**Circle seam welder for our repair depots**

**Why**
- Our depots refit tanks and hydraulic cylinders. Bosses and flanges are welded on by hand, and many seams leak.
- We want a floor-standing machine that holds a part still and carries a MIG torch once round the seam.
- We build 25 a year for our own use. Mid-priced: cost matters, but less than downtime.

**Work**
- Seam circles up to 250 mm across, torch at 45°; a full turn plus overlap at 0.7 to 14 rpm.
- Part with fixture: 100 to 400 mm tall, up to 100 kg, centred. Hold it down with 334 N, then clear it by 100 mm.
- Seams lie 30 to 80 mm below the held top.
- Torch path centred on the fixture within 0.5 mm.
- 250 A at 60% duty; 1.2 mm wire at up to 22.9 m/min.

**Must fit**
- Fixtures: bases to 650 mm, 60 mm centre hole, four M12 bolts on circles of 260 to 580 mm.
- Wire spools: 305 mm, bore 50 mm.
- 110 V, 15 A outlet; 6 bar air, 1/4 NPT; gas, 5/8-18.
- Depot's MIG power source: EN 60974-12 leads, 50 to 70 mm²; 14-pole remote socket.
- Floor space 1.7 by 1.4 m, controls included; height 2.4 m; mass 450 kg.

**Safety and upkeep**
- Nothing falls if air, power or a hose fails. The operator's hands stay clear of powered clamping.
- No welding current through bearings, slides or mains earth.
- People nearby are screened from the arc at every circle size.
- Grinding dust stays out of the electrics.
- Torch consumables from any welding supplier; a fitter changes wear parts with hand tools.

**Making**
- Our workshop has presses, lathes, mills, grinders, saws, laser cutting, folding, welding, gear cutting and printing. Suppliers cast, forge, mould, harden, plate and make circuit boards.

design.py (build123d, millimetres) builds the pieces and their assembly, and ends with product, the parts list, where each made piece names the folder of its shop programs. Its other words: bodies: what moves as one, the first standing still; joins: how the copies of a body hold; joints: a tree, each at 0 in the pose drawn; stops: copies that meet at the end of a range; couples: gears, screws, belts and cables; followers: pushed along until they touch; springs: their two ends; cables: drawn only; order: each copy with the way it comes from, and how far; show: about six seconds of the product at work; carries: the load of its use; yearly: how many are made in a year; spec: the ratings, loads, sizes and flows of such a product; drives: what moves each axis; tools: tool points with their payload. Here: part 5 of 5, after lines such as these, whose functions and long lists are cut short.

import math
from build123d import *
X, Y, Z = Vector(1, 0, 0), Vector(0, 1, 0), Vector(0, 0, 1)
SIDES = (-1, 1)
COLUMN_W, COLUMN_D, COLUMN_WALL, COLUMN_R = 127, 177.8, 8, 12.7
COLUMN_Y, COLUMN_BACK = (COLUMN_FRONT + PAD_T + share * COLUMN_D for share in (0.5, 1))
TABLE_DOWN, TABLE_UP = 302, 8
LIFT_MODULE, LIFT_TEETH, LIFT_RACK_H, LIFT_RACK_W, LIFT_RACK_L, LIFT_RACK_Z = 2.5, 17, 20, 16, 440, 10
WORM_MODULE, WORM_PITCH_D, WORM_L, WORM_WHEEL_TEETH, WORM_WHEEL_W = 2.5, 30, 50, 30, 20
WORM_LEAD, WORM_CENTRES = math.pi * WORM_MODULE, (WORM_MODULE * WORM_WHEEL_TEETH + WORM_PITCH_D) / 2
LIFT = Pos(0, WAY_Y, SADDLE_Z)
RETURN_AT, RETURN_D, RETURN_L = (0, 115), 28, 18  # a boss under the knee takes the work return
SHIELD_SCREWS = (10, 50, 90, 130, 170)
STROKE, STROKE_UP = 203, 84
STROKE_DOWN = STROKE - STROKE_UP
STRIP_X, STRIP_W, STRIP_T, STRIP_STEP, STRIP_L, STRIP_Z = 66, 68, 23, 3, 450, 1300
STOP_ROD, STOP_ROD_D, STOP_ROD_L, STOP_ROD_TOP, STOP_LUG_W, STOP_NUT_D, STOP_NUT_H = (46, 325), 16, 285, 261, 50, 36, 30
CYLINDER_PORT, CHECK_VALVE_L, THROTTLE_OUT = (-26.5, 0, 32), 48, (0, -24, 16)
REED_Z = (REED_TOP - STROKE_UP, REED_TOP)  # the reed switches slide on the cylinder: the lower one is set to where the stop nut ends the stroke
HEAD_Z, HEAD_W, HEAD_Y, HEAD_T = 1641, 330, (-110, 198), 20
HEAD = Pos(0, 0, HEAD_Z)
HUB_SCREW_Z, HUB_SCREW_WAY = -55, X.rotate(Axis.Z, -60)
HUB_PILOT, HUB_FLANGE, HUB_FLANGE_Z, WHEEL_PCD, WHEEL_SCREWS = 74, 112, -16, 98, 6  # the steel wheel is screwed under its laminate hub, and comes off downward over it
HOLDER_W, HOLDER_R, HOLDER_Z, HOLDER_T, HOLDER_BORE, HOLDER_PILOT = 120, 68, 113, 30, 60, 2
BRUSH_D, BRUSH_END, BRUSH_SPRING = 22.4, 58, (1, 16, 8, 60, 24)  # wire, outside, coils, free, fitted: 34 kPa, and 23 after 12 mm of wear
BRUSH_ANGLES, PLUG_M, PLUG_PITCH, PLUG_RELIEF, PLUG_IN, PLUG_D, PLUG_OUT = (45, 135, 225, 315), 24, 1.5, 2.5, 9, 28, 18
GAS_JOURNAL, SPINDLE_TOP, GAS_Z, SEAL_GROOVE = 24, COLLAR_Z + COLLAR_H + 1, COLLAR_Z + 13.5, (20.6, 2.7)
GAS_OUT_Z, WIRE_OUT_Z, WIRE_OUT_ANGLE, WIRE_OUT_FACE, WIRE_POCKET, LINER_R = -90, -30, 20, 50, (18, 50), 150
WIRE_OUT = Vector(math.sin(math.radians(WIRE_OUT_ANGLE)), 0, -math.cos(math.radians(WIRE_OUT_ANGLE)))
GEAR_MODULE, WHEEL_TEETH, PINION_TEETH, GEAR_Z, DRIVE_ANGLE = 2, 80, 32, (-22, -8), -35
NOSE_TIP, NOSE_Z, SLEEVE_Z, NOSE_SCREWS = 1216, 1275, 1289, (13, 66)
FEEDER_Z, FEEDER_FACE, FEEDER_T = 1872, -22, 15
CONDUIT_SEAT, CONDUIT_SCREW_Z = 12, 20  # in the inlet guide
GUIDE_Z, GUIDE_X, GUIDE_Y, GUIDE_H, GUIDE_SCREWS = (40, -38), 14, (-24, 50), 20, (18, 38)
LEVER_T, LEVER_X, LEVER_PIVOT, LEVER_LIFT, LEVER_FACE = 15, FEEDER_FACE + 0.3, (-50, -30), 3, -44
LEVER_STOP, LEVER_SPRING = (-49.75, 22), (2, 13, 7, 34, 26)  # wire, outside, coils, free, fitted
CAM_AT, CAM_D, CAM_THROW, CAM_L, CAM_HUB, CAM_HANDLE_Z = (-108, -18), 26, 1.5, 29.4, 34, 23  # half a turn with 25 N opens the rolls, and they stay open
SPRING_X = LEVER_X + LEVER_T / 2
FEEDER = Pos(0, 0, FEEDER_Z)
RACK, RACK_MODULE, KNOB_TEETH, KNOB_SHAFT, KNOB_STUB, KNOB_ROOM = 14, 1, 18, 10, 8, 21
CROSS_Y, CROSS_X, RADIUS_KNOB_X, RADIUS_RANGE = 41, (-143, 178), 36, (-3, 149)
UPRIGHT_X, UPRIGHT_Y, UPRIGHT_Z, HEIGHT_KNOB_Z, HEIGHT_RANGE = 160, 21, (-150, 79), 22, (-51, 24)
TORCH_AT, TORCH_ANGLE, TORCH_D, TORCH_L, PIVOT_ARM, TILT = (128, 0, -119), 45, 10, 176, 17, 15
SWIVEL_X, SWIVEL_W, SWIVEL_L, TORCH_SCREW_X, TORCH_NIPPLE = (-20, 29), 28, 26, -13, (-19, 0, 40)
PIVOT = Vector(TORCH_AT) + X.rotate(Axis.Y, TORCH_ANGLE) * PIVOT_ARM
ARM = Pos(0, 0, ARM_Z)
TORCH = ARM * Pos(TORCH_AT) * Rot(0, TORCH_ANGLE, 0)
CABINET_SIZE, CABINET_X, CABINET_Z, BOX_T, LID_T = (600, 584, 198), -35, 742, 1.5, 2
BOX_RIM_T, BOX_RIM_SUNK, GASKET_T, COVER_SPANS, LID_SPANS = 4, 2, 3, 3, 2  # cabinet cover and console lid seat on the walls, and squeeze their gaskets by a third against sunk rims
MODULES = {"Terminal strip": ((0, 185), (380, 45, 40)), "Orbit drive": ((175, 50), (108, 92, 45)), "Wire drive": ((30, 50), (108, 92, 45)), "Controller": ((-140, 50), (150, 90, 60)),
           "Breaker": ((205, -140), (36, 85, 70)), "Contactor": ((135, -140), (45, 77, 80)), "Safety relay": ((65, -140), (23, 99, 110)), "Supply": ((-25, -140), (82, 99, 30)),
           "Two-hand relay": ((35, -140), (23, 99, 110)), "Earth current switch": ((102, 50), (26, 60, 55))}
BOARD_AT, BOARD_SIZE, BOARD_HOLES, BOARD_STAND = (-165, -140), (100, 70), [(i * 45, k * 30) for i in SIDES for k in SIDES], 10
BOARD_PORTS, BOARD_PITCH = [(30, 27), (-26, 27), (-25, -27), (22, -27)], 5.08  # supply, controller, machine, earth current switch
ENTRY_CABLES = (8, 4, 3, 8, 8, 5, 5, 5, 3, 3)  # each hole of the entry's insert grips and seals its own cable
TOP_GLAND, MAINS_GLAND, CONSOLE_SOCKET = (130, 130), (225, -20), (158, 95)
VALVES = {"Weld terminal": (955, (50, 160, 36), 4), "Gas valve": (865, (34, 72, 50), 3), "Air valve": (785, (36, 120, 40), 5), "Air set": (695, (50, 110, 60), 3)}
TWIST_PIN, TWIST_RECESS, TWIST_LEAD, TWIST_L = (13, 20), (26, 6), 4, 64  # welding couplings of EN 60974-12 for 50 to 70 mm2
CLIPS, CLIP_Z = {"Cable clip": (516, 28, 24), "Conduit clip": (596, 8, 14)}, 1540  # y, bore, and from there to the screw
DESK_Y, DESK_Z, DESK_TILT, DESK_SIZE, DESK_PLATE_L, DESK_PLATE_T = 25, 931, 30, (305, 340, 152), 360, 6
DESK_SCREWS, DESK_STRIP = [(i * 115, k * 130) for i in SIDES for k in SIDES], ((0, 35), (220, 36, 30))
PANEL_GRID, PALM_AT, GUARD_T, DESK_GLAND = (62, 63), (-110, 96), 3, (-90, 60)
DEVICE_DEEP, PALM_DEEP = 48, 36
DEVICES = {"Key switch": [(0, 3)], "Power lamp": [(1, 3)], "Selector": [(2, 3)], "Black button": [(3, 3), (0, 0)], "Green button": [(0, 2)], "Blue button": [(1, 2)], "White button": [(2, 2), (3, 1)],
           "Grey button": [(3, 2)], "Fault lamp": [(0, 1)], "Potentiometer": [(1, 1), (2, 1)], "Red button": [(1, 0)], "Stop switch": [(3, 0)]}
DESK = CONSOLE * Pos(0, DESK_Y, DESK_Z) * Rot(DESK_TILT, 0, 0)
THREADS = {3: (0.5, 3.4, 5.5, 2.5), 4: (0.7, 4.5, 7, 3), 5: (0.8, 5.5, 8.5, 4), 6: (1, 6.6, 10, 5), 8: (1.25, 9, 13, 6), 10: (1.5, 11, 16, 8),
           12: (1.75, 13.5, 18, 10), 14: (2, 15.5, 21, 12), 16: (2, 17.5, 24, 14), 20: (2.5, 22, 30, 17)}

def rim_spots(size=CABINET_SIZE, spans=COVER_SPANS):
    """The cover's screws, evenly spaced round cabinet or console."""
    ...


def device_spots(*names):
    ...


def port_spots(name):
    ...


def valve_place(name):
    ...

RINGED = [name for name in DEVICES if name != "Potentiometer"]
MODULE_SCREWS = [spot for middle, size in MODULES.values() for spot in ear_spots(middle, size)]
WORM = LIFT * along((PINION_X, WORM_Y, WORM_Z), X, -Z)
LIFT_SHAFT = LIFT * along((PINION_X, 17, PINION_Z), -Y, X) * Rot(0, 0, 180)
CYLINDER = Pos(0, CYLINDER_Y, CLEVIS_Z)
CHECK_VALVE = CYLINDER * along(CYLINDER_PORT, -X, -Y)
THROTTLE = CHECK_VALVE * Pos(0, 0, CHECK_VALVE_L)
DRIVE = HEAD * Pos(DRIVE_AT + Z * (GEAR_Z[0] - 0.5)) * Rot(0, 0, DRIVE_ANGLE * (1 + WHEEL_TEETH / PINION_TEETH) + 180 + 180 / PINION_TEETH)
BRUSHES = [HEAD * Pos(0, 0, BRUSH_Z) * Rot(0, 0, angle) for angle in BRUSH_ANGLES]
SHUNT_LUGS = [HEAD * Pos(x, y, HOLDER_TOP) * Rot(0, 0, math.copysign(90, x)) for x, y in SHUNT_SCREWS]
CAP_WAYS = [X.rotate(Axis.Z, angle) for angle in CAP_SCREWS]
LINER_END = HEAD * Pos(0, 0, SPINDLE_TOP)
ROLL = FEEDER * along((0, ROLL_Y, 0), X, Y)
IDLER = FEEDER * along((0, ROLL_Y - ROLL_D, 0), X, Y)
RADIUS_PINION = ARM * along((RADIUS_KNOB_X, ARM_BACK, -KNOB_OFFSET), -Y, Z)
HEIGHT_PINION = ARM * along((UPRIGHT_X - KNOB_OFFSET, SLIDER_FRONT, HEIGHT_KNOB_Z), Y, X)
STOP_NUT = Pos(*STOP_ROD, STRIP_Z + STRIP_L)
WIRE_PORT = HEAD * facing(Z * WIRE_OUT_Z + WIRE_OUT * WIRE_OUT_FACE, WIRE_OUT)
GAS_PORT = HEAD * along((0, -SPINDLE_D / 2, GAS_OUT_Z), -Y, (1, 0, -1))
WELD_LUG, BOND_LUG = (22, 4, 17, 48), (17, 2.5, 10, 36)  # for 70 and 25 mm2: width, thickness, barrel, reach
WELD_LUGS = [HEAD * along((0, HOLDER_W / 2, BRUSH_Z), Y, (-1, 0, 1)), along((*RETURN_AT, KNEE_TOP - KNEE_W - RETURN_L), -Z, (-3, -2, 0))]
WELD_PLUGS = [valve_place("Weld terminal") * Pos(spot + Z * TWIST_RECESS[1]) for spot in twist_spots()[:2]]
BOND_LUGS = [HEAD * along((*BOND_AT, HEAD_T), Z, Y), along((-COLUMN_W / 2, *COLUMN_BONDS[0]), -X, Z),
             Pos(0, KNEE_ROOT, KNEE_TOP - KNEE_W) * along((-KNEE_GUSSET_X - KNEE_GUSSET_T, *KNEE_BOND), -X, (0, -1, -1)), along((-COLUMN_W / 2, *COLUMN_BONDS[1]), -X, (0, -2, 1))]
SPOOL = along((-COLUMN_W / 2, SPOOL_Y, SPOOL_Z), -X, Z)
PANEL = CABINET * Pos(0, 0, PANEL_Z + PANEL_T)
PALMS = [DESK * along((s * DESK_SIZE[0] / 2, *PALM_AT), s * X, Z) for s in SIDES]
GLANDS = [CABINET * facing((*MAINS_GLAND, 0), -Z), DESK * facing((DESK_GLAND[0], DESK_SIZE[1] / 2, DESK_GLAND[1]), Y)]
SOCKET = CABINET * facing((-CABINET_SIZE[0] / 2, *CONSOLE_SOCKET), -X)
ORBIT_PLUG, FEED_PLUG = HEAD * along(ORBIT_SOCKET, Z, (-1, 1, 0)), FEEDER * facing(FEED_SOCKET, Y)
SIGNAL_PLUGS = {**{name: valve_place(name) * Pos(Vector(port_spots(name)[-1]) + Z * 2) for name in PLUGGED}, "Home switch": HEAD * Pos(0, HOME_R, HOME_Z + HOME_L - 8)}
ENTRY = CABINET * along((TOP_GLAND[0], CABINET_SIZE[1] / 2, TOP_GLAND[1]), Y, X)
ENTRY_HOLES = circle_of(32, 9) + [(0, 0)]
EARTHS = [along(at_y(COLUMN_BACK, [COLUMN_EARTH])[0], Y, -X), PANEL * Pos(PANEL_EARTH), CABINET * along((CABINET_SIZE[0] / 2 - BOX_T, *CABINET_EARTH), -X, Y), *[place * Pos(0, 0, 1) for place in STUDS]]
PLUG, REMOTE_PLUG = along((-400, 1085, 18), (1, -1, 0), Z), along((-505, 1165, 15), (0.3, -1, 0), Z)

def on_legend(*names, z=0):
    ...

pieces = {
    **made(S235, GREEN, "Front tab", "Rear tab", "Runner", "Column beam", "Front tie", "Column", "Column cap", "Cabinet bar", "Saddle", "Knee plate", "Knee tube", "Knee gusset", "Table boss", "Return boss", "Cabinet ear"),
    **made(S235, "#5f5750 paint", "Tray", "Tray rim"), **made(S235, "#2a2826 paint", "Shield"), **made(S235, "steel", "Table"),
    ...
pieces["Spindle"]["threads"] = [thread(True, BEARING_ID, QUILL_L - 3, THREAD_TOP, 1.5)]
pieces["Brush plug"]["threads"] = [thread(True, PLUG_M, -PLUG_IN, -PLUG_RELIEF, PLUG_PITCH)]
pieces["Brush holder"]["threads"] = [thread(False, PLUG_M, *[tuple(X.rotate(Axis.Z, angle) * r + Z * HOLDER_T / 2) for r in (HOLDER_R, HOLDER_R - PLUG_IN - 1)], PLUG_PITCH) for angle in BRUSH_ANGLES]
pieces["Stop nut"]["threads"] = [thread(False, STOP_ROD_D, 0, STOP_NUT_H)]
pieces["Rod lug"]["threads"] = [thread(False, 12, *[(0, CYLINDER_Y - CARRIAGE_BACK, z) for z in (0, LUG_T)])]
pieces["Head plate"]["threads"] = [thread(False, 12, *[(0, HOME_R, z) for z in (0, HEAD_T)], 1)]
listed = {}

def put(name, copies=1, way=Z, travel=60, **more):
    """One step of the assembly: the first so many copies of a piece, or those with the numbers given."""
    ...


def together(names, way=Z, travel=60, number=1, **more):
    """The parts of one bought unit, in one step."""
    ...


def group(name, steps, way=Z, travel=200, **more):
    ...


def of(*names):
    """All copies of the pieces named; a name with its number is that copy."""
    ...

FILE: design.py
def axis_of(place, way=Z):
    return (place * Pos(way)).position - place.position


DESK_UP, DESK_RIGHT, DESK_BACK = axis_of(DESK), axis_of(DESK, X), axis_of(DESK, Y)


def earthed(k, way):
    """Lock washer and lug on the k-th earth point, under a screw on the first two and a nut on the others."""
    return [put("Earth lock washer", [k], way, 12), put("Earth lug", [k], way, 12), put("Earth screw", [k], way, 12) if k < 3 else put("Earth nut", [k - 2], way, 12)]


# Screws in what turns or slides go in with medium threadlocker; the hose elbow with copper paste; other taper threads and the spindle plug with sealant. Bearings, ways and teeth are greased.
# The left slide strip is tightened once the head runs freely. The knee is trammed to the spindle. A mandrel from the table's hole to the spindle's spigot centres the head while its screws are tightened;
# the brace is tacked to the hoop on the centred head, and the two come off again to be welded and painted.
order = [
    *group("frame", [put("Column beam"), put("Runner", [1], -X), put("Front tie"), put("Runner", [2], X), put("Front tab", 2, -Z), put("Rear tab", 2, -Z), put("Column"), put("Column cap"), put("Cabinet bar", 2, Y),
                     put("Guide pad", 1, -Y), put("Slide pad", 1, -Y)]),
    *earthed(1, Y), put("Bond lug", [2, 4], -X), put("Bond bolt", [2, 4], -X),
    put("Table guide", 1, -Y), put("Guide screw", 8, -Y), put("Lift rack", 1, -Y), put("Lift rack screw", 5, -Y),
    *group("saddle", [
        put("Saddle"), put("Oil plug", 1, -Y), put("Grease nipple", [1], -Y), put("Saddle bush", 1, -Y), put("Lift pinion", 1, Y, 90), put("Lift key", 1, -X, 20), put("Worm wheel", 1, -Y),
        *group("lift housing", [put("Lift housing"), put("Housing bush", 1, Y), put("Grease nipple", [2], -X)], -Y, 70), put("Housing screw", 4, Y),
        put("Lift worm", 1, X, 200, lead=WORM_LEAD, at=list(WORM.position)), put("Worm bush", [1], -X), put("Worm bush", [2], X, 110),
        put("Brake spring", 1, -X), put("Worm collar", [1], -X), put("Worm collar", [2], X, 80), put("Worm pin", [1, 2], -Z)], -Y),
    put("Gib", 1, X), put("Gib strip", 1, -X), put("Adjusting gib", 1, -X), put("Gib screw", 8, -Y), put("Gib adjuster", 3, -X), put("Gib nut", 3, -X),
    put("Handwheel", 1, X), put("Worm pin", [3], Z, 35), put("Table stop", 2, -Y),
    put("Slide strip", 2, -Y), put("Strip screw", 8, -Y), put("Clevis", 1, -Y), put("Clevis screw", 2, -Y),
    *group("cylinder", [together(["Air cylinder", "Piston rod"]), put("Check valve", 1, -X), put("Lift throttle", 1, -X), put("Rod nut"), put("Rod lug")], -Y), put("Clevis pin", 1, X, 70), put("Clevis nut", 1, -X, 20),
    put("Lower end block", 1, -Y), put("Block screw", [1, 2], -Y), put("Profile rail", 2, -Y), put("Rail screw", 14, -Y),
    put("Rail carriage", [3, 4], Z, 360), put("Rail carriage", [1, 2], Z, 250), put("Upper end block"), put("Block screw", [3, 4], -Y, 80),
    *group("bracket", [put("Carriage plate"), put("Head gusset", 2, -Y), put("Bracket top"), put("Hoop rod", 1, X, 400)], -Y), put("Carriage screw", 18, -Y, 300),
    put("Stroke buffer", 1, X), put("Stop rod", 1, Z, 160), put("Stop rod nut", 1, -Z, 20), put("Stop nut", 1, Z, 170), put("Stop nut screw", 1, X, 20),
    *group("knee", [put("Knee plate"), put("Knee tube", 1, -Y), put("Knee gusset", 2, -Z, 100), put("Table boss"), put("Return boss", 1, -Z)], -Y, 500), put("Knee screw", 4, -Y),
    *group("tray", [put("Tray"), put("Tray rim")], -Z, RETURN_L + 2, path=[[0, 0, -RETURN_L - 2], [0, -800, -RETURN_L - 2]]), put("Tray screw", 4, -Z), put("Cable lug", [2], -Z), put("Lug screw", [2], -Z),
    put("Bond lug", [3], -X, 20), put("Bond bolt", [3], -X, 24),
    *group("table", [put("Table"), put("Shield"), *[put("Shield screw", [k + 1], X.rotate(Axis.Z, angle)) for k, angle in enumerate(SHIELD_SCREWS)]], Z, 6, path=[[0, 0, 6], [0, -900, 6]]),
    put("Table screw", 3), put("Spare nozzle"), put("Weld boss"),
    *group("head", [
        put("Head plate"), put("Feeder dowel", [1, 2]),
        *group("quill", [put("Quill"), put("Bearing sleeve", [1], -Z), put("Bearing sleeve", [2]), put("Bearing cup", [1], -Z), put("Bearing cup", [2])], Z, 130), put("Quill screw", 4),
        *group("spindle", [put("Spindle"), put("Spindle plug", 1, -Z), put("Spindle key", 1, -X),
                           *group("wheel", [put("Wheel hub"), put("Spindle wheel", 1, -Z), put("Wheel screw", WHEEL_SCREWS, -Z), put("Home screw"), put("Felt ring")], Z, 260), put("Hub set screw", 1, HUB_SCREW_WAY, 20),
                           put("Bearing cone", [1], Z, 190)], -Z, 200),
        put("Bearing cone", [2], Z, 120), put("Spindle nut", 1, Z, 100),
        *group("quill cap", [put("Quill cap"), put("Shaft seal")], Z, 140), *[put("Quill cap screw", [k], way, 30) for k, way in enumerate(CAP_WAYS, 1)], put("Current ring", 1, Z, 70),
        together(["Orbit gearmotor", "Orbit shaft"], Z, 160), put("Gearmotor screw", 3, Z, 30), put("Drive pinion", 1, -Z), put("End washer", [1], -Z), put("End screw", [1], -Z),
        put("Home switch"), put("Home switch nut"), put("Signal plug", [4]), put("Orbit plug"), put("Brush holder", 1, Z, 70), put("Holder screw", 4),
        *[put(name, [k], axis_of(place, X), travel) for k, place in enumerate(BRUSHES, 1) for name, travel in (("Brush", 48), ("Brush spring", 14), ("Brush plug", 24))], put("Shunt lug", 4), put("Shunt screw", 4),
        put("Cable lug", [1], Y, 20), put("Lug screw", [1], Y, 24), put("Bond lug", [1]), put("Bond bolt", [1]),
        put("Gas seal", 2), put("Collar spacer", 2), put("Gas collar"), put("Collar screw", 2), put("Gas nipple", 1, X),
        *group("liner cap", [put("Liner cap"), *group("liner", [put("Liner nipple"), put("Liner seal")], -Z, 20), put("Liner screw", 1, X, 12)], Z, 60),
        put("Feeder post"), put("Feeder post screw", [1, 2], -Z), put("Case spacer", 5, -Z), put("Gear case", 1, -Z, 320), put("Case hatch", 1, -Z), put("Case screw", 5, -Z)], -Y, 400),
    put("Head washer", 4), put("Head screw", 4),
    *group("feeder", [
        put("Feeder plate"), together(["Feed gearmotor", "Feed tachometer", "Feed shaft"], -X), put("Feed motor screw", 3, X), put("Feed plug", 1, Y), put("Lever stop", 1, X), put("Feeder dowel", [3, 4], X),
        put("Guide block", [2], X), put("Guide block screw", [3, 4], X), put("Outlet guide", 1, Z, 120), put("Guide block", [1], X), put("Guide block screw", [1, 2], X), put("Inlet guide"), put("Guide set screw", 2, X), put("Conduit screw", 1, X),
        put("Feed roll", 1, X), put("End washer", [2], X), put("End screw", [2], X),
        *group("lever", [put("Pressure lever"), *group("idler", [put("Roll pin"), together(["Idler inner ring", "Idler outer ring"], -X)], X, 30), put("Idler screw", 1, X)], X, 60),
        put("Lever pivot", 1, X), put("Lever spring", 1, -Y), put("Spring washer", 1, -Y), put("Spring screw", 1, -Y, 80),
        *group("cam", [put("Release cam"), put("Cam handle", 1, -Z)], X), put("Cam pivot", 1, X)], -X, 200),
    put("Feeder post screw", [3, 4, 5], -X), put("Conduit fitting", 1, WIRE_OUT), put("Hose elbow", 1, -Y), put("Arm sleeve", 1, -Z, 130),
    *group("arm", [
        put("Arm block"), put("Cross rack", 1, Y), put("Radius pinion", 1, Y, 120), put("Rack cover", [1], Y), put("Cover screw", [1, 2, 3, 4], Y), put("Star knob", [1], -Y), put("Knob pin", [1]), put("Rack stop", 2, Y), put("Radius lock"),
        put("Slide block", 1, -Y), put("Cross rack screw", 2, Y), put("Upright rack", 1, -Y), put("Height pinion", 1, -Y, 80), put("Rack cover", [2], -Y), put("Cover screw", [5, 6, 7, 8], -Y),
        put("Star knob", [2], Y), put("Knob pin", [2], X), put("Height stop", 1, Y, 25), put("Height lock", 1, X), put("Torch bracket", 1, Y), put("Bracket screw", 2, -Y), put("Tilt stop", 1, -Y)], -Z, 130),
    put("Arm screw", 2, -Y), put("Nose sleeve", 1, -Z),
    *group("nose", [put("Nose pin"), together(["Thrust race", "Thrust balls"]), put("Nose insulator"), put("Nose clip", 1, -Y, 30)], -Z, 70), put("Nose screw", 2, X, 30),
    *group("torch", [put("Torch swivel"), *group("barrel", [put("Torch"), put("Torch sleeve", 1, -axis_of(TORCH), 170)], axis_of(TORCH), 180), put("Torch screw", 1, -Y),
                     *[put(name, 1, -axis_of(TORCH), 90) for name in ("Nozzle insulator", "Contact tip", "Gas nozzle")]], -Y, 90), put("Swivel screw", 1, -Y),
    *group("hoop", [put("Hoop"), put("Hoop brace")], -Y, 620), put("Hoop screw", [1], -X), put("Hoop screw", [2], X), put("Brace screw", 1, -Y),
    put("Gas valve", 1, -X), put("Air valve", 1, -X), put("Air set", 1, -X), put("Weld terminal", 1, -X), put("Valve screw", 8, -X), put("Signal plug", 3, -X), put("Weld plug", 2, -X),
    together(["Spool hub", "Wire spool"], -X), put("Hub screw", 4, -X, 140), put("Cable clip", 1, -X), put("Conduit clip", 1, -X), put("Clip screw", 2, -X),

    *group("cabinet", [
        put("Cabinet"), put("Cabinet ear", 4, -Y), put("Cabinet rim", 1, Y), put("Earth bolt", 1, -X), *earthed(3, X),
        put("Gland", [1], -Y), put("Gland nut", [1], Y), put("Console socket", 1, X), put("Socket nut", 1, -X), put("Console plug", 1, X), put("Cable entry"), put("Cable entry nut", 1, -Z),
        put("Panel screw", 4, -Y), put("Panel spacer", 4, Y, 220),
        *group("panel", [put("Mounting panel"), put("Cord bush", 1, Y), put("Terminal strip", 1, Y), put("DC drive", 2, Y), put("Controller", 1, Y), put("Breaker", 1, Y), put("Contactor", 1, Y), put("Safety relay", 1, Y), put("Supply", 1, Y),
                         put("Two-hand relay", 1, Y), put("Earth current switch", 1, Y), put("Module screw", len(MODULE_SCREWS), Y), put("Board spacer", 4, Y), put("Interface board", 1, Y), put("Board screw", 4, Y), *earthed(2, Y)], Y, 220),
        put("Panel nut", 4, Y, 200), put("Cover gasket", 1, Y), *group("cover", [put("Cabinet cover"), put("Earth stud", [1], -Y), *earthed(4, -Y)], Y, 60), put("Lid screw", len(rim_spots()), Y)], Y),
    put("Ear screw", 4, -Y, 40), put("Ear nut", 4, Y, 40), put("Mains plug"), put("Remote plug"),
    put("Right curtain", 1, X, 200), put("Left curtain", 1, -X, 200), put("Curtain loop", 5, in_place="tied"),
    *group("stand", [put("Console foot"), put("Console post"), put("Console plate", 1, DESK_UP)]),
    *group("box", [put("Console box"), put("Console rim", 1, DESK_UP), put("Earth stud", [2], DESK_UP), put("Gland", [2], DESK_BACK), put("Gland nut", [2], -DESK_BACK)], DESK_UP), put("Console screw", 4, DESK_UP, 170),
    put("Console terminals", 1, DESK_UP, 170), put("Terminal screw", 2, DESK_UP, 170), *earthed(5, DESK_UP),
    *[step for k, s in enumerate(SIDES, 1) for step in (put("Palm switch", [k], path=[list(DESK_RIGHT * s * -55), list(DESK_RIGHT * s * -55 + DESK_UP * 120)]), put("Palm guard", [k], s * DESK_RIGHT, 40),
                                                         *[put(name, [copy], path=[list(DESK_RIGHT * s * 22), list(DESK_RIGHT * s * 22 - DESK_BACK * 120)]) for name, copy in (("Panel ring", 13 + k), ("Palm button", k))])],
    put("Lid gasket", 1, DESK_UP),
    *group("lid", [put("Console lid"), put("Earth stud", [3], -DESK_UP), *earthed(6, -DESK_UP), put("Legend plate", 1, DESK_UP), *[put(name, len(DEVICES[name]), -DESK_UP) for name in RINGED],
                   *[together(["Potentiometer", "Dial shaft"], -DESK_UP, number=k) for k in (1, 2)], put("Stop label", 1, DESK_UP), put("Panel ring", 13, DESK_UP),
                   put("Stop button", 1, DESK_UP), put("Dial", 2, DESK_UP), put("Dial nut", 2, DESK_UP), put("Dial knob", 2, DESK_UP), put("Dial screw", 2, DESK_RIGHT, 14)], DESK_UP, 90), put("Lid screw", [len(rim_spots()) + k + 1 for k in range(len(rim_spots(DESK_SIZE, LID_SPANS)))], DESK_UP),
]

DIALS = "travel speed dial", "wire speed dial"
bodies = {
    "frame": [],
    "table": of("Saddle", "Oil plug", "Grease nipple", "Gib", "Adjusting gib", "Gib strip", "Gib screw", "Gib adjuster", "Gib nut", "Saddle bush", "Lift housing", "Housing bush", "Housing screw", "Worm bush",
                "Knee plate", "Knee tube", "Knee gusset", "Table boss", "Return boss", "Knee screw", "Tray", "Tray rim", "Tray screw",
                "Cable lug-2", "Lug screw-2", "Bond lug-3", "Bond bolt-3", "Table", "Table screw", "Shield", "Shield screw", "Spare nozzle", "Weld boss"),
    "lift shaft": of("Lift pinion", "Lift key", "Worm wheel"),
    "handwheel": of("Lift worm", "Brake spring", "Worm collar", "Handwheel", "Worm pin"),
    "head": of("Piston rod", "Rod nut", "Rod lug", "Rail carriage", "Carriage plate", "Head gusset", "Bracket top", "Hoop rod", "Carriage screw", "Stop rod", "Stop rod nut", "Stroke buffer", "Head plate", "Head screw", "Head washer",
               "Quill", "Quill screw", "Bearing sleeve", "Bearing cup", "Quill cap", "Quill cap screw", "Shaft seal", "Brush holder", "Holder screw", "Brush", "Brush spring", "Brush plug", "Shunt lug", "Shunt screw",
               "Cable lug-1", "Lug screw-1", "Bond lug-1", "Bond bolt-1", "Orbit plug", "Feed plug", "Signal plug-4", "Feeder dowel", "Conduit screw", "Cam pivot",
               "Collar spacer", "Gas collar", "Collar screw", "Gas nipple", "Home switch", "Home switch nut", "Orbit gearmotor", "Gearmotor screw", "Case spacer", "Gear case", "Case hatch", "Case screw",
               "Feeder post", "Feeder post screw", "Feeder plate", "Feed gearmotor", "Feed tachometer", "Feed motor screw", "Guide block", "Guide block screw", "Inlet guide", "Outlet guide", "Guide set screw",
               "Lever pivot", "Lever stop", "Lever spring", "Spring washer", "Spring screw", "Hoop", "Hoop brace", "Hoop screw", "Brace screw", "Right curtain", "Left curtain", "Curtain loop"),
    "stop nut": of("Stop nut", "Stop nut screw"),
    "spindle": of("Spindle", "Spindle plug", "Spindle key", "Wheel hub", "Hub set screw", "Spindle wheel", "Wheel screw", "Felt ring", "Home screw", "Bearing cone", "Spindle nut", "Current ring", "Gas seal", "Liner cap", "Liner nipple", "Liner seal", "Liner screw",
                  "Conduit fitting", "Hose elbow", "Arm sleeve", "Arm block", "Arm screw", "Rack cover-1", *listed["Cover screw"][:4], "Radius lock", "Nose sleeve", "Nose screw", "Nose insulator", "Thrust race"),
    "drive pinion": of("Orbit shaft", "Drive pinion", "End washer-1", "End screw-1"),
    "nose": of("Nose pin", "Thrust balls", "Nose clip"),
    "cross slide": of("Cross rack", "Rack stop", "Height stop", "Slide block", "Cross rack screw", "Rack cover-2", *listed["Cover screw"][4:], "Height lock"),
    "radius knob": of("Radius pinion", "Star knob-1", "Knob pin-1"),
    "upright slide": of("Upright rack", "Torch bracket", "Bracket screw", "Tilt stop", "Swivel screw"),
    "height knob": of("Height pinion", "Star knob-2", "Knob pin-2"),
    "torch": of("Torch swivel", "Torch screw", "Torch", "Torch sleeve", "Contact tip", "Nozzle insulator", "Gas nozzle"),
    "feed roll": of("Feed shaft", "Feed roll", "End washer-2", "End screw-2"),
    "lever": of("Pressure lever", "Idler inner ring", "Roll pin", "Idler screw"),
    "release cam": of("Release cam", "Cam handle"),
    "idler": of("Idler outer ring"),
    "spool": of("Wire spool"),
    **{name: of(f"Dial shaft-{k}", f"Dial knob-{k}", f"Dial screw-{k}") for k, name in enumerate(DIALS, 1)},
}


def joined(how, *pairs):
    return [[a, b, how] for first, second in pairs for a in of(first) for b in of(second)]


joins = [
    *joined("weld", ("Runner", "Column beam"), ("Runner", "Front tie"), ("Front tab-1", "Runner-2"), ("Front tab-2", "Runner-1"), ("Rear tab-1", "Runner-2"), ("Rear tab-2", "Runner-1"),  # MIG fillets
            ("Column", "Column beam"), ("Column cap", "Column"), ("Guide pad", "Column"), ("Slide pad", "Column"), ("Cabinet bar", "Column"), ("Knee tube", "Knee plate"), ("Knee gusset", "Knee plate"), ("Knee gusset", "Knee tube"), ("Table boss", "Knee tube"),
            ("Return boss", "Knee tube"), ("Tray rim", "Tray"), ("Head gusset", "Carriage plate"), ("Head gusset", "Bracket top"), ("Bracket top", "Carriage plate"), ("Hoop rod", "Head gusset"), ("Hoop brace", "Hoop"),
            ("Cabinet ear", "Cabinet"), ("Cabinet rim", "Cabinet"), ("Console rim", "Console box"), ("Console post", "Console foot"), ("Console plate", "Console post"),
            *[(f"Earth stud-{k}", name) for k, name in enumerate(("Cabinet cover", "Console box", "Console lid"), 1)]),  # by capacitor discharge
    *joined("press", ("Saddle bush", "Saddle"), ("Housing bush", "Lift housing"), ("Worm bush", "Lift housing"), ("Worm pin", "Lift worm"),
            ("Bearing sleeve", "Quill"), *[(f"Bearing cup-{k}", f"Bearing sleeve-{k}") for k in (1, 2)], ("Bearing cone-1", "Spindle"), ("Current ring", "Spindle"), ("Liner cap", "Spindle"), ("Lever stop", "Feeder plate"),
            ("Idler inner ring", "Roll pin"), ("Knob pin-1", "Radius pinion"), ("Knob pin-2", "Height pinion"), ("Tilt stop", "Torch bracket"), ("Nozzle insulator", "Torch"), ("Gas nozzle", "Nozzle insulator"),
            ("Shaft seal", "Quill cap"), *[(f"Feeder dowel-{k}", "Head plate" if k < 3 else "Feeder plate") for k in range(1, 5)], ("Cam handle", "Release cam"), ("Cord bush", "Mounting panel")),
    *joined("glue", ("Arm sleeve", "Spindle"), ("Torch sleeve", "Torch"), ("Cover gasket", "Cabinet rim"), ("Lid gasket", "Console rim")),
    *joined("clamp", ("Arm block", "Arm sleeve"), ("Torch swivel", "Torch sleeve")),
    *joined("tie", ("Curtain loop", "Hoop")), *joined("sew", *[(f"Curtain loop-{k}", "Right curtain" if k < 4 else "Left curtain") for k in range(1, 6)]),  # the cords are knotted through eyelets
    *joined("rests", ("Spare nozzle", "Table"), ("Weld boss", "Table")),
]


def joint(name, kind, on, moves, place, axis, span=None, **more):
    return {"name": name, "type": kind, "on": on, "moves": moves, "at": list(place.position), "axis": list(axis), **({"range": list(span)} if span else {}), **more}


STOP_TURNS, STOP_OFF = (360 * rise / THREADS[STOP_ROD_D][0] for rise in (STROKE_DOWN, STOP_ROD_TOP + HEAD_Z - STRIP_Z - STRIP_L + 2))
TORCH_OUT = {"torch radius": 60}  # clear of the nose
LIFT_RATIO, KNOB_RATIO = math.radians(LIFT_MODULE * LIFT_TEETH / 2), math.radians(RACK_MODULE * KNOB_TEETH / 2)  # mm a degree
joints = [
    joint("stroke", "slide", "frame", "head", CYLINDER, Z, (-STROKE_DOWN, STROKE_UP), after={"stroke stop": STOP_TURNS}),
    joint("stroke stop", "screw", "head", "stop nut", STOP_NUT, Z, (0, STOP_OFF), pitch=THREADS[STOP_ROD_D][0], holds_by=["Stop nut screw-1", "Stop rod-1"], comes_out=True),
    joint("orbit", "hinge", "head", "spindle", HEAD, Z),
    joint("orbit motor", "hinge", "head", "drive pinion", DRIVE, Z),
    joint("nose", "hinge", "spindle", "nose", Pos(0, 0, NOSE_Z), Z),
    joint("torch radius", "slide", "spindle", "cross slide", ARM * Pos(RADIUS_KNOB_X, CROSS_Y, 0), X, RADIUS_RANGE, holds_by=["Radius lock-1", "Cross rack-1"]),
    joint("radius knob", "hinge", "spindle", "radius knob", RADIUS_PINION, Y),
    joint("torch height", "slide", "cross slide", "upright slide", ARM * Pos(UPRIGHT_X, UPRIGHT_Y, 0), Z, HEIGHT_RANGE, after=TORCH_OUT, holds_by=["Height lock-1", "Upright rack-1"]),
    joint("height knob", "hinge", "cross slide", "height knob", HEIGHT_PINION, -Y),
    joint("torch tilt", "hinge", "upright slide", "torch", ARM * Pos(PIVOT), Y, (-TILT, TILT), after=TORCH_OUT, holds_by=["Swivel screw-1", "Torch swivel-1"]),
    joint("table height", "slide", "frame", "table", LIFT, Z, (-TABLE_DOWN, TABLE_UP), holds_by=["Lift worm-1", "Worm wheel-1"]),
    joint("lift shaft", "hinge", "table", "lift shaft", LIFT_SHAFT, -Y),
    joint("handwheel", "hinge", "table", "handwheel", WORM, X),
    joint("wire feed", "hinge", "head", "feed roll", ROLL, X),
    joint("pressure lever", "hinge", "head", "lever", FEEDER * Pos(0, *LEVER_PIVOT), X, (0, LEVER_LIFT)),
    joint("release cam", "hinge", "head", "release cam", FEEDER * Pos(0, *CAM_AT), X, holds_by=["Release cam-1", "Pressure lever-1"]),
    joint("idler", "hinge", "lever", "idler", IDLER, X),
    joint("spool", "hinge", "frame", "spool", SPOOL, -X, holds_by=["Spool hub-1", "Wire spool-1"]),
    *[joint(name, "hinge", "frame", name, place, DESK_UP, (-150, 150), holds_by=[f"Potentiometer-{k}", f"Dial shaft-{k}"]) for k, (name, place) in enumerate(zip(DIALS, on_legend("Potentiometer")), 1)],
]
stops = [{"joint": name, "at": at, "between": [a + "-1" * ("-" not in a), b + "-1" * ("-" not in b)]} for name, at, a, b in (
    ("stroke", -STROKE_DOWN, "Stop nut", "Upper end block"), ("stroke", STROKE_UP, "Bracket top", "Upper end block"),
    ("table height", -TABLE_DOWN, "Saddle", "Table stop-1"), ("table height", TABLE_UP, "Saddle", "Table stop-2"),
    ("torch radius", RADIUS_RANGE[1], "Rack stop-1", "Rack cover-1"), ("torch radius", RADIUS_RANGE[0], "Rack stop-2", "Rack cover-1"),
    *[("torch height", at, "Upright rack", "Height stop") for at in HEIGHT_RANGE],
    ("torch tilt", -TILT, "Tilt stop", "Torch swivel"), ("torch tilt", TILT, "Tilt stop", "Torch swivel"),
    ("pressure lever", 0, "Idler outer ring", "Feed roll"), ("pressure lever", LEVER_LIFT, "Pressure lever", "Lever stop"))]
couples = [
    {"follows": "orbit motor", "drive": "orbit", "ratio": -WHEEL_TEETH / PINION_TEETH, "between": ["Drive pinion-1", "Spindle wheel-1"]},
    {"follows": "radius knob", "drive": "torch radius", "ratio": 1 / KNOB_RATIO, "between": ["Radius pinion-1", "Cross rack-1"]},
    {"follows": "height knob", "drive": "torch height", "ratio": 1 / KNOB_RATIO, "between": ["Height pinion-1", "Upright rack-1"]},
    {"follows": "lift shaft", "drive": "table height", "ratio": 1 / LIFT_RATIO, "between": ["Lift pinion-1", "Lift rack-1"]},
    {"follows": "handwheel", "drive": "lift shaft", "ratio": -WORM_WHEEL_TEETH, "between": ["Lift worm-1", "Worm wheel-1"]},
    {"follows": "idler", "drive": "wire feed", "between": ["Idler outer ring-1", "Feed roll-1"], "friction": True},  # the wire between them turns the idler
]


def cable(d, finish, *stations):
    """A station is (body, point, direction); without a direction the cable runs on from the station before to the next."""
    spots = [Vector(station[1]) for station in stations]
    ways = [Vector(station[2]) if station[2:] else (spots[k + 1] - spots[k]).normalized() + (spots[k] - spots[k - 1]).normalized() for k, station in enumerate(stations)]
    return {"d": d, "finish": finish, "through": [[station[0], list(spot), list(way.normalized())] for station, spot, way in zip(stations, spots, ways)]}


def via(body, *spots):
    return [(body, spot) for spot in spots]


def at(body, place, spot, way):
    """A station in the coordinates of a place."""
    return body, (place * Pos(spot)).position, axis_of(place, Vector(way))


def port(name, k, way=X):
    return "frame", (valve_place(name) * Pos(Vector(port_spots(name)[k]) + Z * 10)).position, way


def terminal(unit, along, row):
    """A terminal of a unit in the cabinet or the console: so far along its upper (1) or lower (-1) row."""
    (x, y), (_, length, height) = unit
    return Vector(x + along, y + row * 0.39 * length, 0.6 * height)


def jumper(d, finish, start, end, height):
    """A lead on the mounting panel that rises from one terminal and crosses to the other."""
    way, r = Vector(end.X - start.X, end.Y - start.Y).normalized(), 4 * d
    above = [Vector(spot.X, spot.Y, height) for spot in (start, end)]
    stations = [(start, Z), (above[0] - Z * r, Z), (above[0] + way * r, way), (above[1] - way * r, way), (above[1] - Z * r, -Z), (end, -Z)]
    return cable(d, finish, *[at("frame", PANEL, *station) for station in stations])


def from_cabinet(k):
    """From the terminal strip out through one hole of the cable entry."""
    x, y = ENTRY_HOLES[k]
    return [at("frame", PANEL, terminal(STRIP, TOP_GLAND[0] - 1.6 * x + 0.5 * y, 1), Z), *[at("frame", ENTRY, (x, y, z), Z) for z in (-14, 20)]]


def plugged(body, place, length=42):
    """The station where a cable ends in a straight plug."""
    return at(body, place, (0, 0, length), -Z)


def to_valve(k, name, x):
    """Under the spool, and down behind the weld terminal."""
    return cable(ENTRY_CABLES[k], GREY, *from_cabinet(k), ("frame", (x + 35, 728, 1096)), ("frame", (x, 645, 1084), -Y), ("frame", (x, 612, 1045), -Z), ("frame", (x, 620, VALVES[name][0] + 60), -Z),
                 plugged("frame", SIGNAL_PLUGS[name]))


def to_reed(k, shift, *rest):
    """Under the spool, and up the column's front."""
    return cable(ENTRY_CABLES[k], BLACK, *from_cabinet(k), ("frame", (-205, 736, 1100 + shift)), ("frame", (-252 - shift, 628, 1074), -Y),
                 *via("frame", (-268, 480, 1050 + shift), (-230, 385, 1110 + shift), (-140, 385, 1205 + shift)), ("frame", (-50, 392, 1212 + shift), X), *rest)


def clipped(name, across=0, out=0):
    """The two stations of a cable that rises through a clip."""
    y, bore, _ = CLIPS[name]
    return [("frame", (-COLUMN_W / 2 - 2.8 - bore / 2 - out, y + across, CLIP_Z + z), Z) for z in (-12, 12)]


def to_head(k, across, out, rise, *rest):
    """Up behind the spool, through the cable clip, and in a free loop to the head."""
    x, y, _ = (ENTRY * Pos(ENTRY_HOLES[k])).position
    return cable(ENTRY_CABLES[k], BLACK, *from_cabinet(k), ("frame", (x + 40, y + 14, 1250), Z), ("frame", (-92 - out, 654 + across, 1444)), *clipped("Cable clip", across, out),
                 ("frame", (-190 - 2 * out, 425, HEAD_Z + rise - 65)), ("head", (x + 25, 300, HEAD_Z + rise), (0.4, -1, 0)), *rest)


def crimped(body, place, lug, way):
    """The station where a cable leaves (1) or enters (-1) a lug's barrel."""
    return at(body, place, (lug[3], 0, (lug[2] + 1) / 2), X * way)


def shunt(brush, lug):
    """From the brush through its spring and plug, and in a loop to its lug."""
    return cable(5, "copper", at("head", brush, (BRUSH_END, 0, 0), X), at("head", brush, (HOLDER_R + PLUG_OUT + 4, 0, 0), X), at("head", brush, (HOLDER_R + PLUG_OUT + 20, 0, 16), Z),
                 at("head", brush, (HOLDER_R + PLUG_OUT + 4, 0, 32), -X), at("head", lug, (0, -23, 3.75), Y))


def earth_wire(k, *route):
    """A green lead that ends in the k-th earth lug."""
    return cable(3, "green plastic", *route, at("frame", EARTHS[k], (0, -32, 6), Y), at("frame", EARTHS[k], (0, -16, 3), Y))


BLACK, GREY, BLUE = "black rubber", "grey plastic", "blue plastic"
STRIP, ORBIT_DRIVE, WIRE_DRIVE, PLC, BREAKER, CONTACTOR, RELAY, SUPPLY, TWO_HAND, EARTH_SWITCH = MODULES.values()
BOARD_TERMINALS = [Vector(BOARD_AT[0] + x, BOARD_AT[1] + y, BOARD_STAND + 5) for x, y in BOARD_PORTS]
LINER_BEND = LINER_R * math.tan(math.radians(WIRE_OUT_ANGLE / 2))
DESK_FLOOR, CONTACTS = DESK * Pos(0, 0, BOX_T), DESK_SIZE[2] - BOX_T - DEVICE_DEEP

# Rails: 110 V AC 10 A from the plug over the terminal strip to the breaker; 90 V DC 3 A from each drive; 24 V DC 2.2 A from the supply;
#   welding current, 300 A, from the shop's power source at the weld terminal, through brushes, ring, spindle and red hose to the torch, and back from the knee.
#   Brush holder, spindle, torch, feeder and spool are live while it welds; the arm and its knobs are not. The weld terminal is insulated from the column, and only the return lead joins its work pole,
#   so the frame meets the welding circuit at the knee alone and carries none of its current. Two leads of 25 mm2, head to column and column to knee, take a fault past rails and ways.
# Earth: from the strip's earth terminals to panel, cabinet, cover and column, and by a core of their cables to the orbit motor and the console's box and lid.
#   The mains cord's earth core reaches them through the earth current switch, which has 24 V, output and 0 V on the interface board's J4:
#   welding current that strays into the core lights the board's ground fault lamp and puts 23.8 V on the controller's fault input, which stops the weld.
# Orbit motor (1.3 A, 2 A peak) and its tachometer: orbit drive, 5 x 0.75 mm2. Feed motor and its tachometer: wire drive, 4 x 0.75 mm2; its plug's earth pin stays empty. The drives brake them dynamically.
# Home switch, two reed switches and the pressure switch: controller inputs, 3 x 0.25 mm2 each. Air valve and its pilot: controller outputs. Gas valve: a relay of the interface board.
#   Weld start: its other relay, by the remote lead to the power source. Buttons, lamps and potentiometers: controller and drives, by the 32-core console cable.
# Stop button: two channels to the safety relay. Its three contacts feed the contactor of both drives, the coil of the weld start relay, and the two-hand relay.
# Palm switches: two channels to the two-hand relay, which feeds the common of the air valve's outputs. The head moves, up or down, only while both are held;
#   otherwise the pilot is vented, and the check valve shuts the cylinder. The lift throttle sets its speed up, and the check valve's flow control its speed down.
cables = [
    # Wire: spool, conduit, rolls, liner, conduit, torch
    cable(8, "#9a9c9c plastic", at("frame", SPOOL, (0, 129, 64), X), ("frame", (-103, 670, 1388)), *clipped("Conduit clip"), ("frame", (-140, 510, 1745)), *via("head", (-110, 290, 1900), (-45, 120, 2000)),
          ("head", (-14, 42, 2028), (0.3, -1, 0)), at("head", FEEDER, (0, 0, 86), -Z), at("head", FEEDER, (0, 0, GUIDE_Z[0] + GUIDE_H / 2 + CONDUIT_SEAT), -Z)),
    cable(1.2, "copper", at("head", FEEDER, (0, 0, GUIDE_Z[0] + GUIDE_H / 2 + CONDUIT_SEAT), -Z), at("head", LINER_END, (0, 0, -4), -Z)),
    # To renew the liner, slacken the liner screw, free the conduit, and draw it down out of the port
    cable(5, "steel", at("spindle", LINER_END, (0, 0, -4), -Z), at("spindle", HEAD, (0, 0, WIRE_OUT_Z + LINER_BEND), -Z), at("spindle", WIRE_PORT, (0, 0, LINER_BEND - WIRE_OUT_FACE), Z), at("spindle", WIRE_PORT, (0, 0, 4), Z)),
    cable(10, BLACK, at("spindle", WIRE_PORT, (0, 0, 4), Z), at("spindle", WIRE_PORT, (0, 0, 20), Z), at("spindle", HEAD, (64, -12, -138), (5, -2, -2)), at("spindle", HEAD, (233, -48, -128), (5, 2, -2)),
          at("spindle", HEAD, (266, -26, -161), (4, 5, -10)), at("torch", TORCH, (0, 0, 44), -Z)),
    # Welding current, and the bonds
    cable(15, BLACK, at("frame", WELD_PLUGS[0], (0, 0, TWIST_L), Z), ("frame", (-245, 454, 1007), (-2, -2, 5)), *via("frame", (-185, 398, 1200), (-140, 445, 1400)), *clipped("Cable clip", -6.4), ("frame", (-205, 420, 1665)),
          ("head", (-130, 260, 1760), (0.2, -1, 0.3)), ("head", (-122, 135, 1806), (0.3, -1, 0.2)), crimped("head", WELD_LUGS[0], WELD_LUG, -1)),
    *[shunt(brush, lug) for brush, lug in zip(BRUSHES, SHUNT_LUGS)],
    cable(12, "#c9785a rubber", at("spindle", GAS_PORT, (18, 0, 13), X), ("spindle", (87, -83, 1516), (7, -10, -1)), ("spindle", (168, -139, 1501), (5, 1, -1)), at("torch", TORCH, TORCH_NIPPLE, -Z)),
    cable(18, "#7d8890 rubber", crimped("table", WELD_LUGS[1], WELD_LUG, 1), ("table", (-132, 24, 760), -Z), ("table", (-76, 60, 612), (3, 2, 0)), ("table", (-16, 100, 750), Z), ("table", (-55, 200, 850), (-1, 2, 0)),
          ("table", (-213, 363, 860), (-2, 2, 1)), ("frame", (-251, 461, 930), (1, 3, 2)), plugged("frame", WELD_PLUGS[1], TWIST_L)),
    cable(10, BLACK, crimped("frame", BOND_LUGS[1], BOND_LUG, 1), ("frame", (-105, 450, 1522), (-5, -3, 2)), ("frame", (-190, 372, 1490), (-1, -3, 0)), ("head", (-154, 276, 1625), (3, -4, 5)), crimped("head", BOND_LUGS[0], BOND_LUG, -1)),
    cable(10, BLACK, crimped("table", BOND_LUGS[2], BOND_LUG, 1), ("table", (-103, 297, 757), (-10, 2, -3)), ("frame", (-220, 460, 611), (-3, 10, -5)), ("frame", (-233, 460, 445), (2, -3, -5)), ("frame", (-160, 420, 354), (5, 0, -3)),
          crimped("frame", BOND_LUGS[3], BOND_LUG, -1)),
    # Gas and air; the lifting air runs in steel tubes, since a hose that burst there would let the head sink
    cable(8, "#5c5c58 rubber", port("Gas valve", 0, -X), *via("frame", (-200, 452, 905), (-208, 385, 1200), (-160, 455, 1400)), *clipped("Cable clip", 6.4, 7.6), ("frame", (-225, 430, 1640)),
          ("head", (-90, 235, 1735), (1, -0.8, 0)), *via("head", (20, 185, 1750), (58, 110, 1800)),
          ("head", (66, 72, 1850), (0, -0.3, 1)), ("head", (70, 38, 1876), -Y), ("head", (70, 8, 1832), (0, -0.2, -1)), at("head", HEAD, (42, 0, GAS_Z), -X)),
    *[cable(8, "steel", port("Air set", k, -X), ("frame", (-180, COLUMN_Y + y, 740), Z), port("Air valve", k + 2)) for k, y in enumerate((-18, 12))],  # lifting and balance pressure
    cable(8, "steel", port("Air valve", 0, -X), ("frame", (-172, 439, 865), (0, -1, 2)), ("frame", (-137, 411, 1038), (1, 0, 2)), at("frame", THROTTLE, THROTTLE_OUT, Y)),
    cable(4, BLUE, port("Air valve", 1, -X), *via("frame", (-165, 462, 850), (-140, 436, 1030), (-90, 430, 1090)), at("frame", CHECK_VALVE, (0, -21, 30), Y)),  # pilot
    # Motors and sensors
    to_head(0, 9.9, 0, 135, *via("head", (-40, 215, 1790), (45, 172, 1800)), at("head", ORBIT_PLUG, (30, 0, 21), -X)),
    to_head(3, 6.4, -7.6, 85, ("head", (-104, 130, 1730), -Y), plugged("head", FEED_PLUG)),
    to_head(1, 3.4, 0, 70, *via("head", (-80, 160, 1722)), ("head", (-16, 81, 1745), (1, -0.8, 0)), plugged("head", SIGNAL_PLUGS["Home switch"])),
    to_reed(2, 0, ("frame", (-18, 388, 1245), Z), ("frame", (-18, 388, 1285), Z), at("frame", CYLINDER, (-19.5, -19.5, REED_Z[0]), Z)),
    to_reed(8, 6, ("frame", (-25.5, 388, 1245), Z), ("frame", (-25.5, 388, 1350), Z), at("frame", CYLINDER, (-19.5, -19.5, REED_Z[1]), Z)),
    to_valve(5, "Gas valve", -222), to_valve(6, "Air valve", -232), to_valve(7, "Air set", -242),
    # Mains, console, and the remote lead of the power source
    cable(ENTRY_CABLES[4], BLACK, *from_cabinet(4), ("frame", (-215, 821, 1105), (-1, 1, 0)), ("frame", (-265, 876, 1000), -Z), *via("frame", (-290, 880, 400), (-350, 920, 80)), ("frame", (-440, 1020, 5), (-1, 1.4, 0)), plugged("frame", REMOTE_PLUG, 62)),
    cable(10, BLACK, at("frame", PANEL, terminal(STRIP, 176, -1), Z), at("frame", PANEL, (190, 115, 100), -Y), at("frame", PANEL, (219, 25, 100), -Y), at("frame", GLANDS[0], (0, 0, -60), Z), at("frame", GLANDS[0], (0, 0, 20), Z),
          *via("frame", (-262, 565, 650), (-258, 580, 470), (-200, 680, 340), (-160, 770, 170), (-185, 865, 30)), ("frame", (-270, 955, 6), (-1, 1, 0)), at("frame", PLUG, (0, 0, 62), -Z)),
    cable(10, BLACK, at("frame", PANEL, terminal(STRIP, -170, -1), Z), at("frame", SOCKET, (0, 0, -9), Z)),
    cable(10, BLACK, at("frame", SOCKET, (0, 0, 68), Z), ("frame", (480, 640, 930), (1, -1, 0.5)),
          at("frame", GLANDS[1], (0, 0, 20), -Z), at("frame", GLANDS[1], (0, 0, -60), -Z), at("frame", DESK_FLOOR, terminal(DESK_STRIP, DESK_GLAND[0], 1), -Z)),
    *[cable(2, BLUE, at("frame", DESK_FLOOR, terminal(DESK_STRIP, 0.8 * x + 0.12 * y + 1.8 * lead, 1 if y > 40 else -1), Z), at("frame", DESK_FLOOR, (x + 8 * lead, y, CONTACTS + 29 * (name not in RINGED)), Z))
      for name in DEVICES for x, y in device_spots(name) for lead in SIDES],
    *[cable(2, BLUE, at("frame", DESK_FLOOR, terminal(DESK_STRIP, s * 50 + 1.8 * lead, -1), Z), at("frame", place, (8 * s * lead, 0, -BOX_T - PALM_DEEP), Z)) for s, place in zip(SIDES, PALMS) for lead in SIDES],
    # Earth
    earth_wire(0, *from_cabinet(9), ("frame", (-130, 706, 1110), (1, -1, 0)), ("frame", (-60, 651, 1076), (1, -0.6, -0.2))),
    earth_wire(1, at("frame", PANEL, terminal(STRIP, 186, -1), Z), at("frame", PANEL, (212, 135, 45), X - Y)),
    earth_wire(2, at("frame", PANEL, terminal(STRIP, 186, 1), Z), at("frame", PANEL, (240, 175, 150), X)),
    earth_wire(3, at("frame", PANEL, terminal(STRIP, 179, 1), Z), at("frame", PANEL, (235, 150, 115), -Y), at("frame", PANEL, (170, 120, 165), -X)),
    earth_wire(4, at("frame", DESK_FLOOR, terminal(DESK_STRIP, 105, 1), Z), at("frame", DESK_FLOOR, (100, 72, 42), Y)),
    earth_wire(5, at("frame", DESK_FLOOR, terminal(DESK_STRIP, 98, 1), Z), at("frame", DESK_FLOOR, (110, 140, 70), Y + Z), at("frame", DESK_FLOOR, (80, 130, 132), -X)),
    *[jumper(3, "green plastic", terminal(STRIP, along, -1), terminal(EARTH_SWITCH, 6 * s, 1), 70 - 8 * s) for along, s in ((165, 1), (157, -1))],
    # In the cabinet: mains, then the drives' outputs, then 24 V and signals
    *[jumper(5, BLACK, terminal(*start), terminal(*end), 122 + 6 * (k % 3)) for k, (start, end) in enumerate((
        ((STRIP, 148, -1), (BREAKER, 0, 1)), ((BREAKER, -8, -1), (CONTACTOR, 0, -1)), ((BREAKER, 8, -1), (SUPPLY, 25, -1)), ((CONTACTOR, 12, 1), (ORBIT_DRIVE, 0, -1)), ((CONTACTOR, -12, 1), (WIRE_DRIVE, 20, -1)),
        ((ORBIT_DRIVE, 0, 1), (STRIP, 125, -1)), ((WIRE_DRIVE, 30, 1), (STRIP, 100, -1))))],
    *[jumper(4, BLUE, terminal(*start), terminal(*end), 142 + 5 * (k % 5)) for k, (start, end) in enumerate((
        ((SUPPLY, 0, 1), (PLC, 50, -1)), ((SUPPLY, 25, 1), (RELAY, 0, 1)), ((RELAY, 0, -1), (CONTACTOR, -14, -1)), ((RELAY, 6, 1), (STRIP, 0, -1)),
        ((PLC, 0, 1), (STRIP, -120, -1)), ((PLC, 60, 1), (WIRE_DRIVE, -30, 1)), ((PLC, 65, -1), (ORBIT_DRIVE, -35, -1)),
        ((RELAY, 6, -1), (TWO_HAND, 0, -1)), ((TWO_HAND, -6, 1), (PLC, 35, -1)), ((TWO_HAND, 6, 1), (STRIP, -20, -1))))],
    *[jumper(4, BLUE, start, terminal(*end), 127 + 5 * k) for k, (start, end) in enumerate(zip(BOARD_TERMINALS, ((SUPPLY, -25, 1), (PLC, -20, -1), (STRIP, -150, -1))))],
    jumper(3, BLUE, BOARD_TERMINALS[0] - X * BOARD_PITCH, terminal(RELAY, -6, 1), 117),
    *[jumper(2, BLUE, BOARD_TERMINALS[3] + X * BOARD_PITCH * k, terminal(EARTH_SWITCH, 8 * k, -1), 170 + 3 * k) for k in (-1, 0, 1)],  # 24 V, output and 0 V of the earth current switch
]

product = {
    "name": "Rotary circle seam welder",
    "yearly": 25,
    "pieces": pieces,
    "bodies": bodies,
    "joins": joins,
    "joints": joints,
    "stops": stops,
    "couples": couples,
    "followers": [{"joint": "pressure lever", "between": ["Pressure lever-1", "Release cam-1"], "toward": -1}],
    "springs": [{"copy": "Lever spring-1", "from": ["lever", [SPRING_X, LEVER_FACE, FEEDER_Z + GUIDE_Z[0]]], "to": ["head", [SPRING_X, LEVER_FACE - LEVER_SPRING[4], FEEDER_Z + GUIDE_Z[0]]]}],
    "drives": [
        {"joint": "stroke", "by": ["Air cylinder-1", "Piston rod-1"], "rated": 1060, "peak": 1178, "speed": 75},  # 6 bar, throttled to 40 l/min of free air, lift the head's 660 N and land it with 0.2 J; 1.7 bar leave 334 N on the nose
        {"joint": "orbit", "by": ["Orbit gearmotor-1", "Orbit shaft-1"], "rated": 33, "peak": 50, "speed": 84},  # 14 rpm
        {"joint": "wire feed", "by": ["Feed gearmotor-1", "Feed shaft-1"], "rated": 3.5, "peak": 5.2, "speed": 1125},
    ],
    "tools": [{"on": "Contact tip-1", "at": list((TORCH * Pos(0, 0, -TORCH_L)).position), "payload_kg": 2}],
    "carries": [{"on": ["Table-1"], "newtons": 1315}],  # 100 kg of part and fixture, and the nose's 334 N
    "cables": cables,
    "order": order,
    "show": [
        {"move": {"stroke": STROKE_UP}, "seconds": 1.2},
        {"move": {"torch radius": RADIUS_RANGE[1], "torch height": -20, "torch tilt": -8, "table height": -40}, "seconds": 1},
        {"move": {"stroke": 0, "table height": 0}, "seconds": 1.2},
        {"move": {"orbit": 375, "nose": -375, "wire feed": 4700, "spool": 730}, "seconds": 4.5, "steady": True},
        {"move": {"stroke": STROKE_UP, "orbit": 360, "nose": -360}, "seconds": 1.2},
    ],
    "spec": {"grams": 400000, "volts": 110, "watts": 300,
             "loads": [{"on": "Nose pin-1", "newtons": 334, "way": [0, 0, 1], "at": [0, 0, NOSE_TIP]}],
             "flows": [{"of": "gas", "bar": 0.5, "in": list((HEAD * Pos(40, 0, GAS_Z)).position), "out": list((GAS_PORT * Pos(16, 0, 13)).position), "bore": 2}]},
}
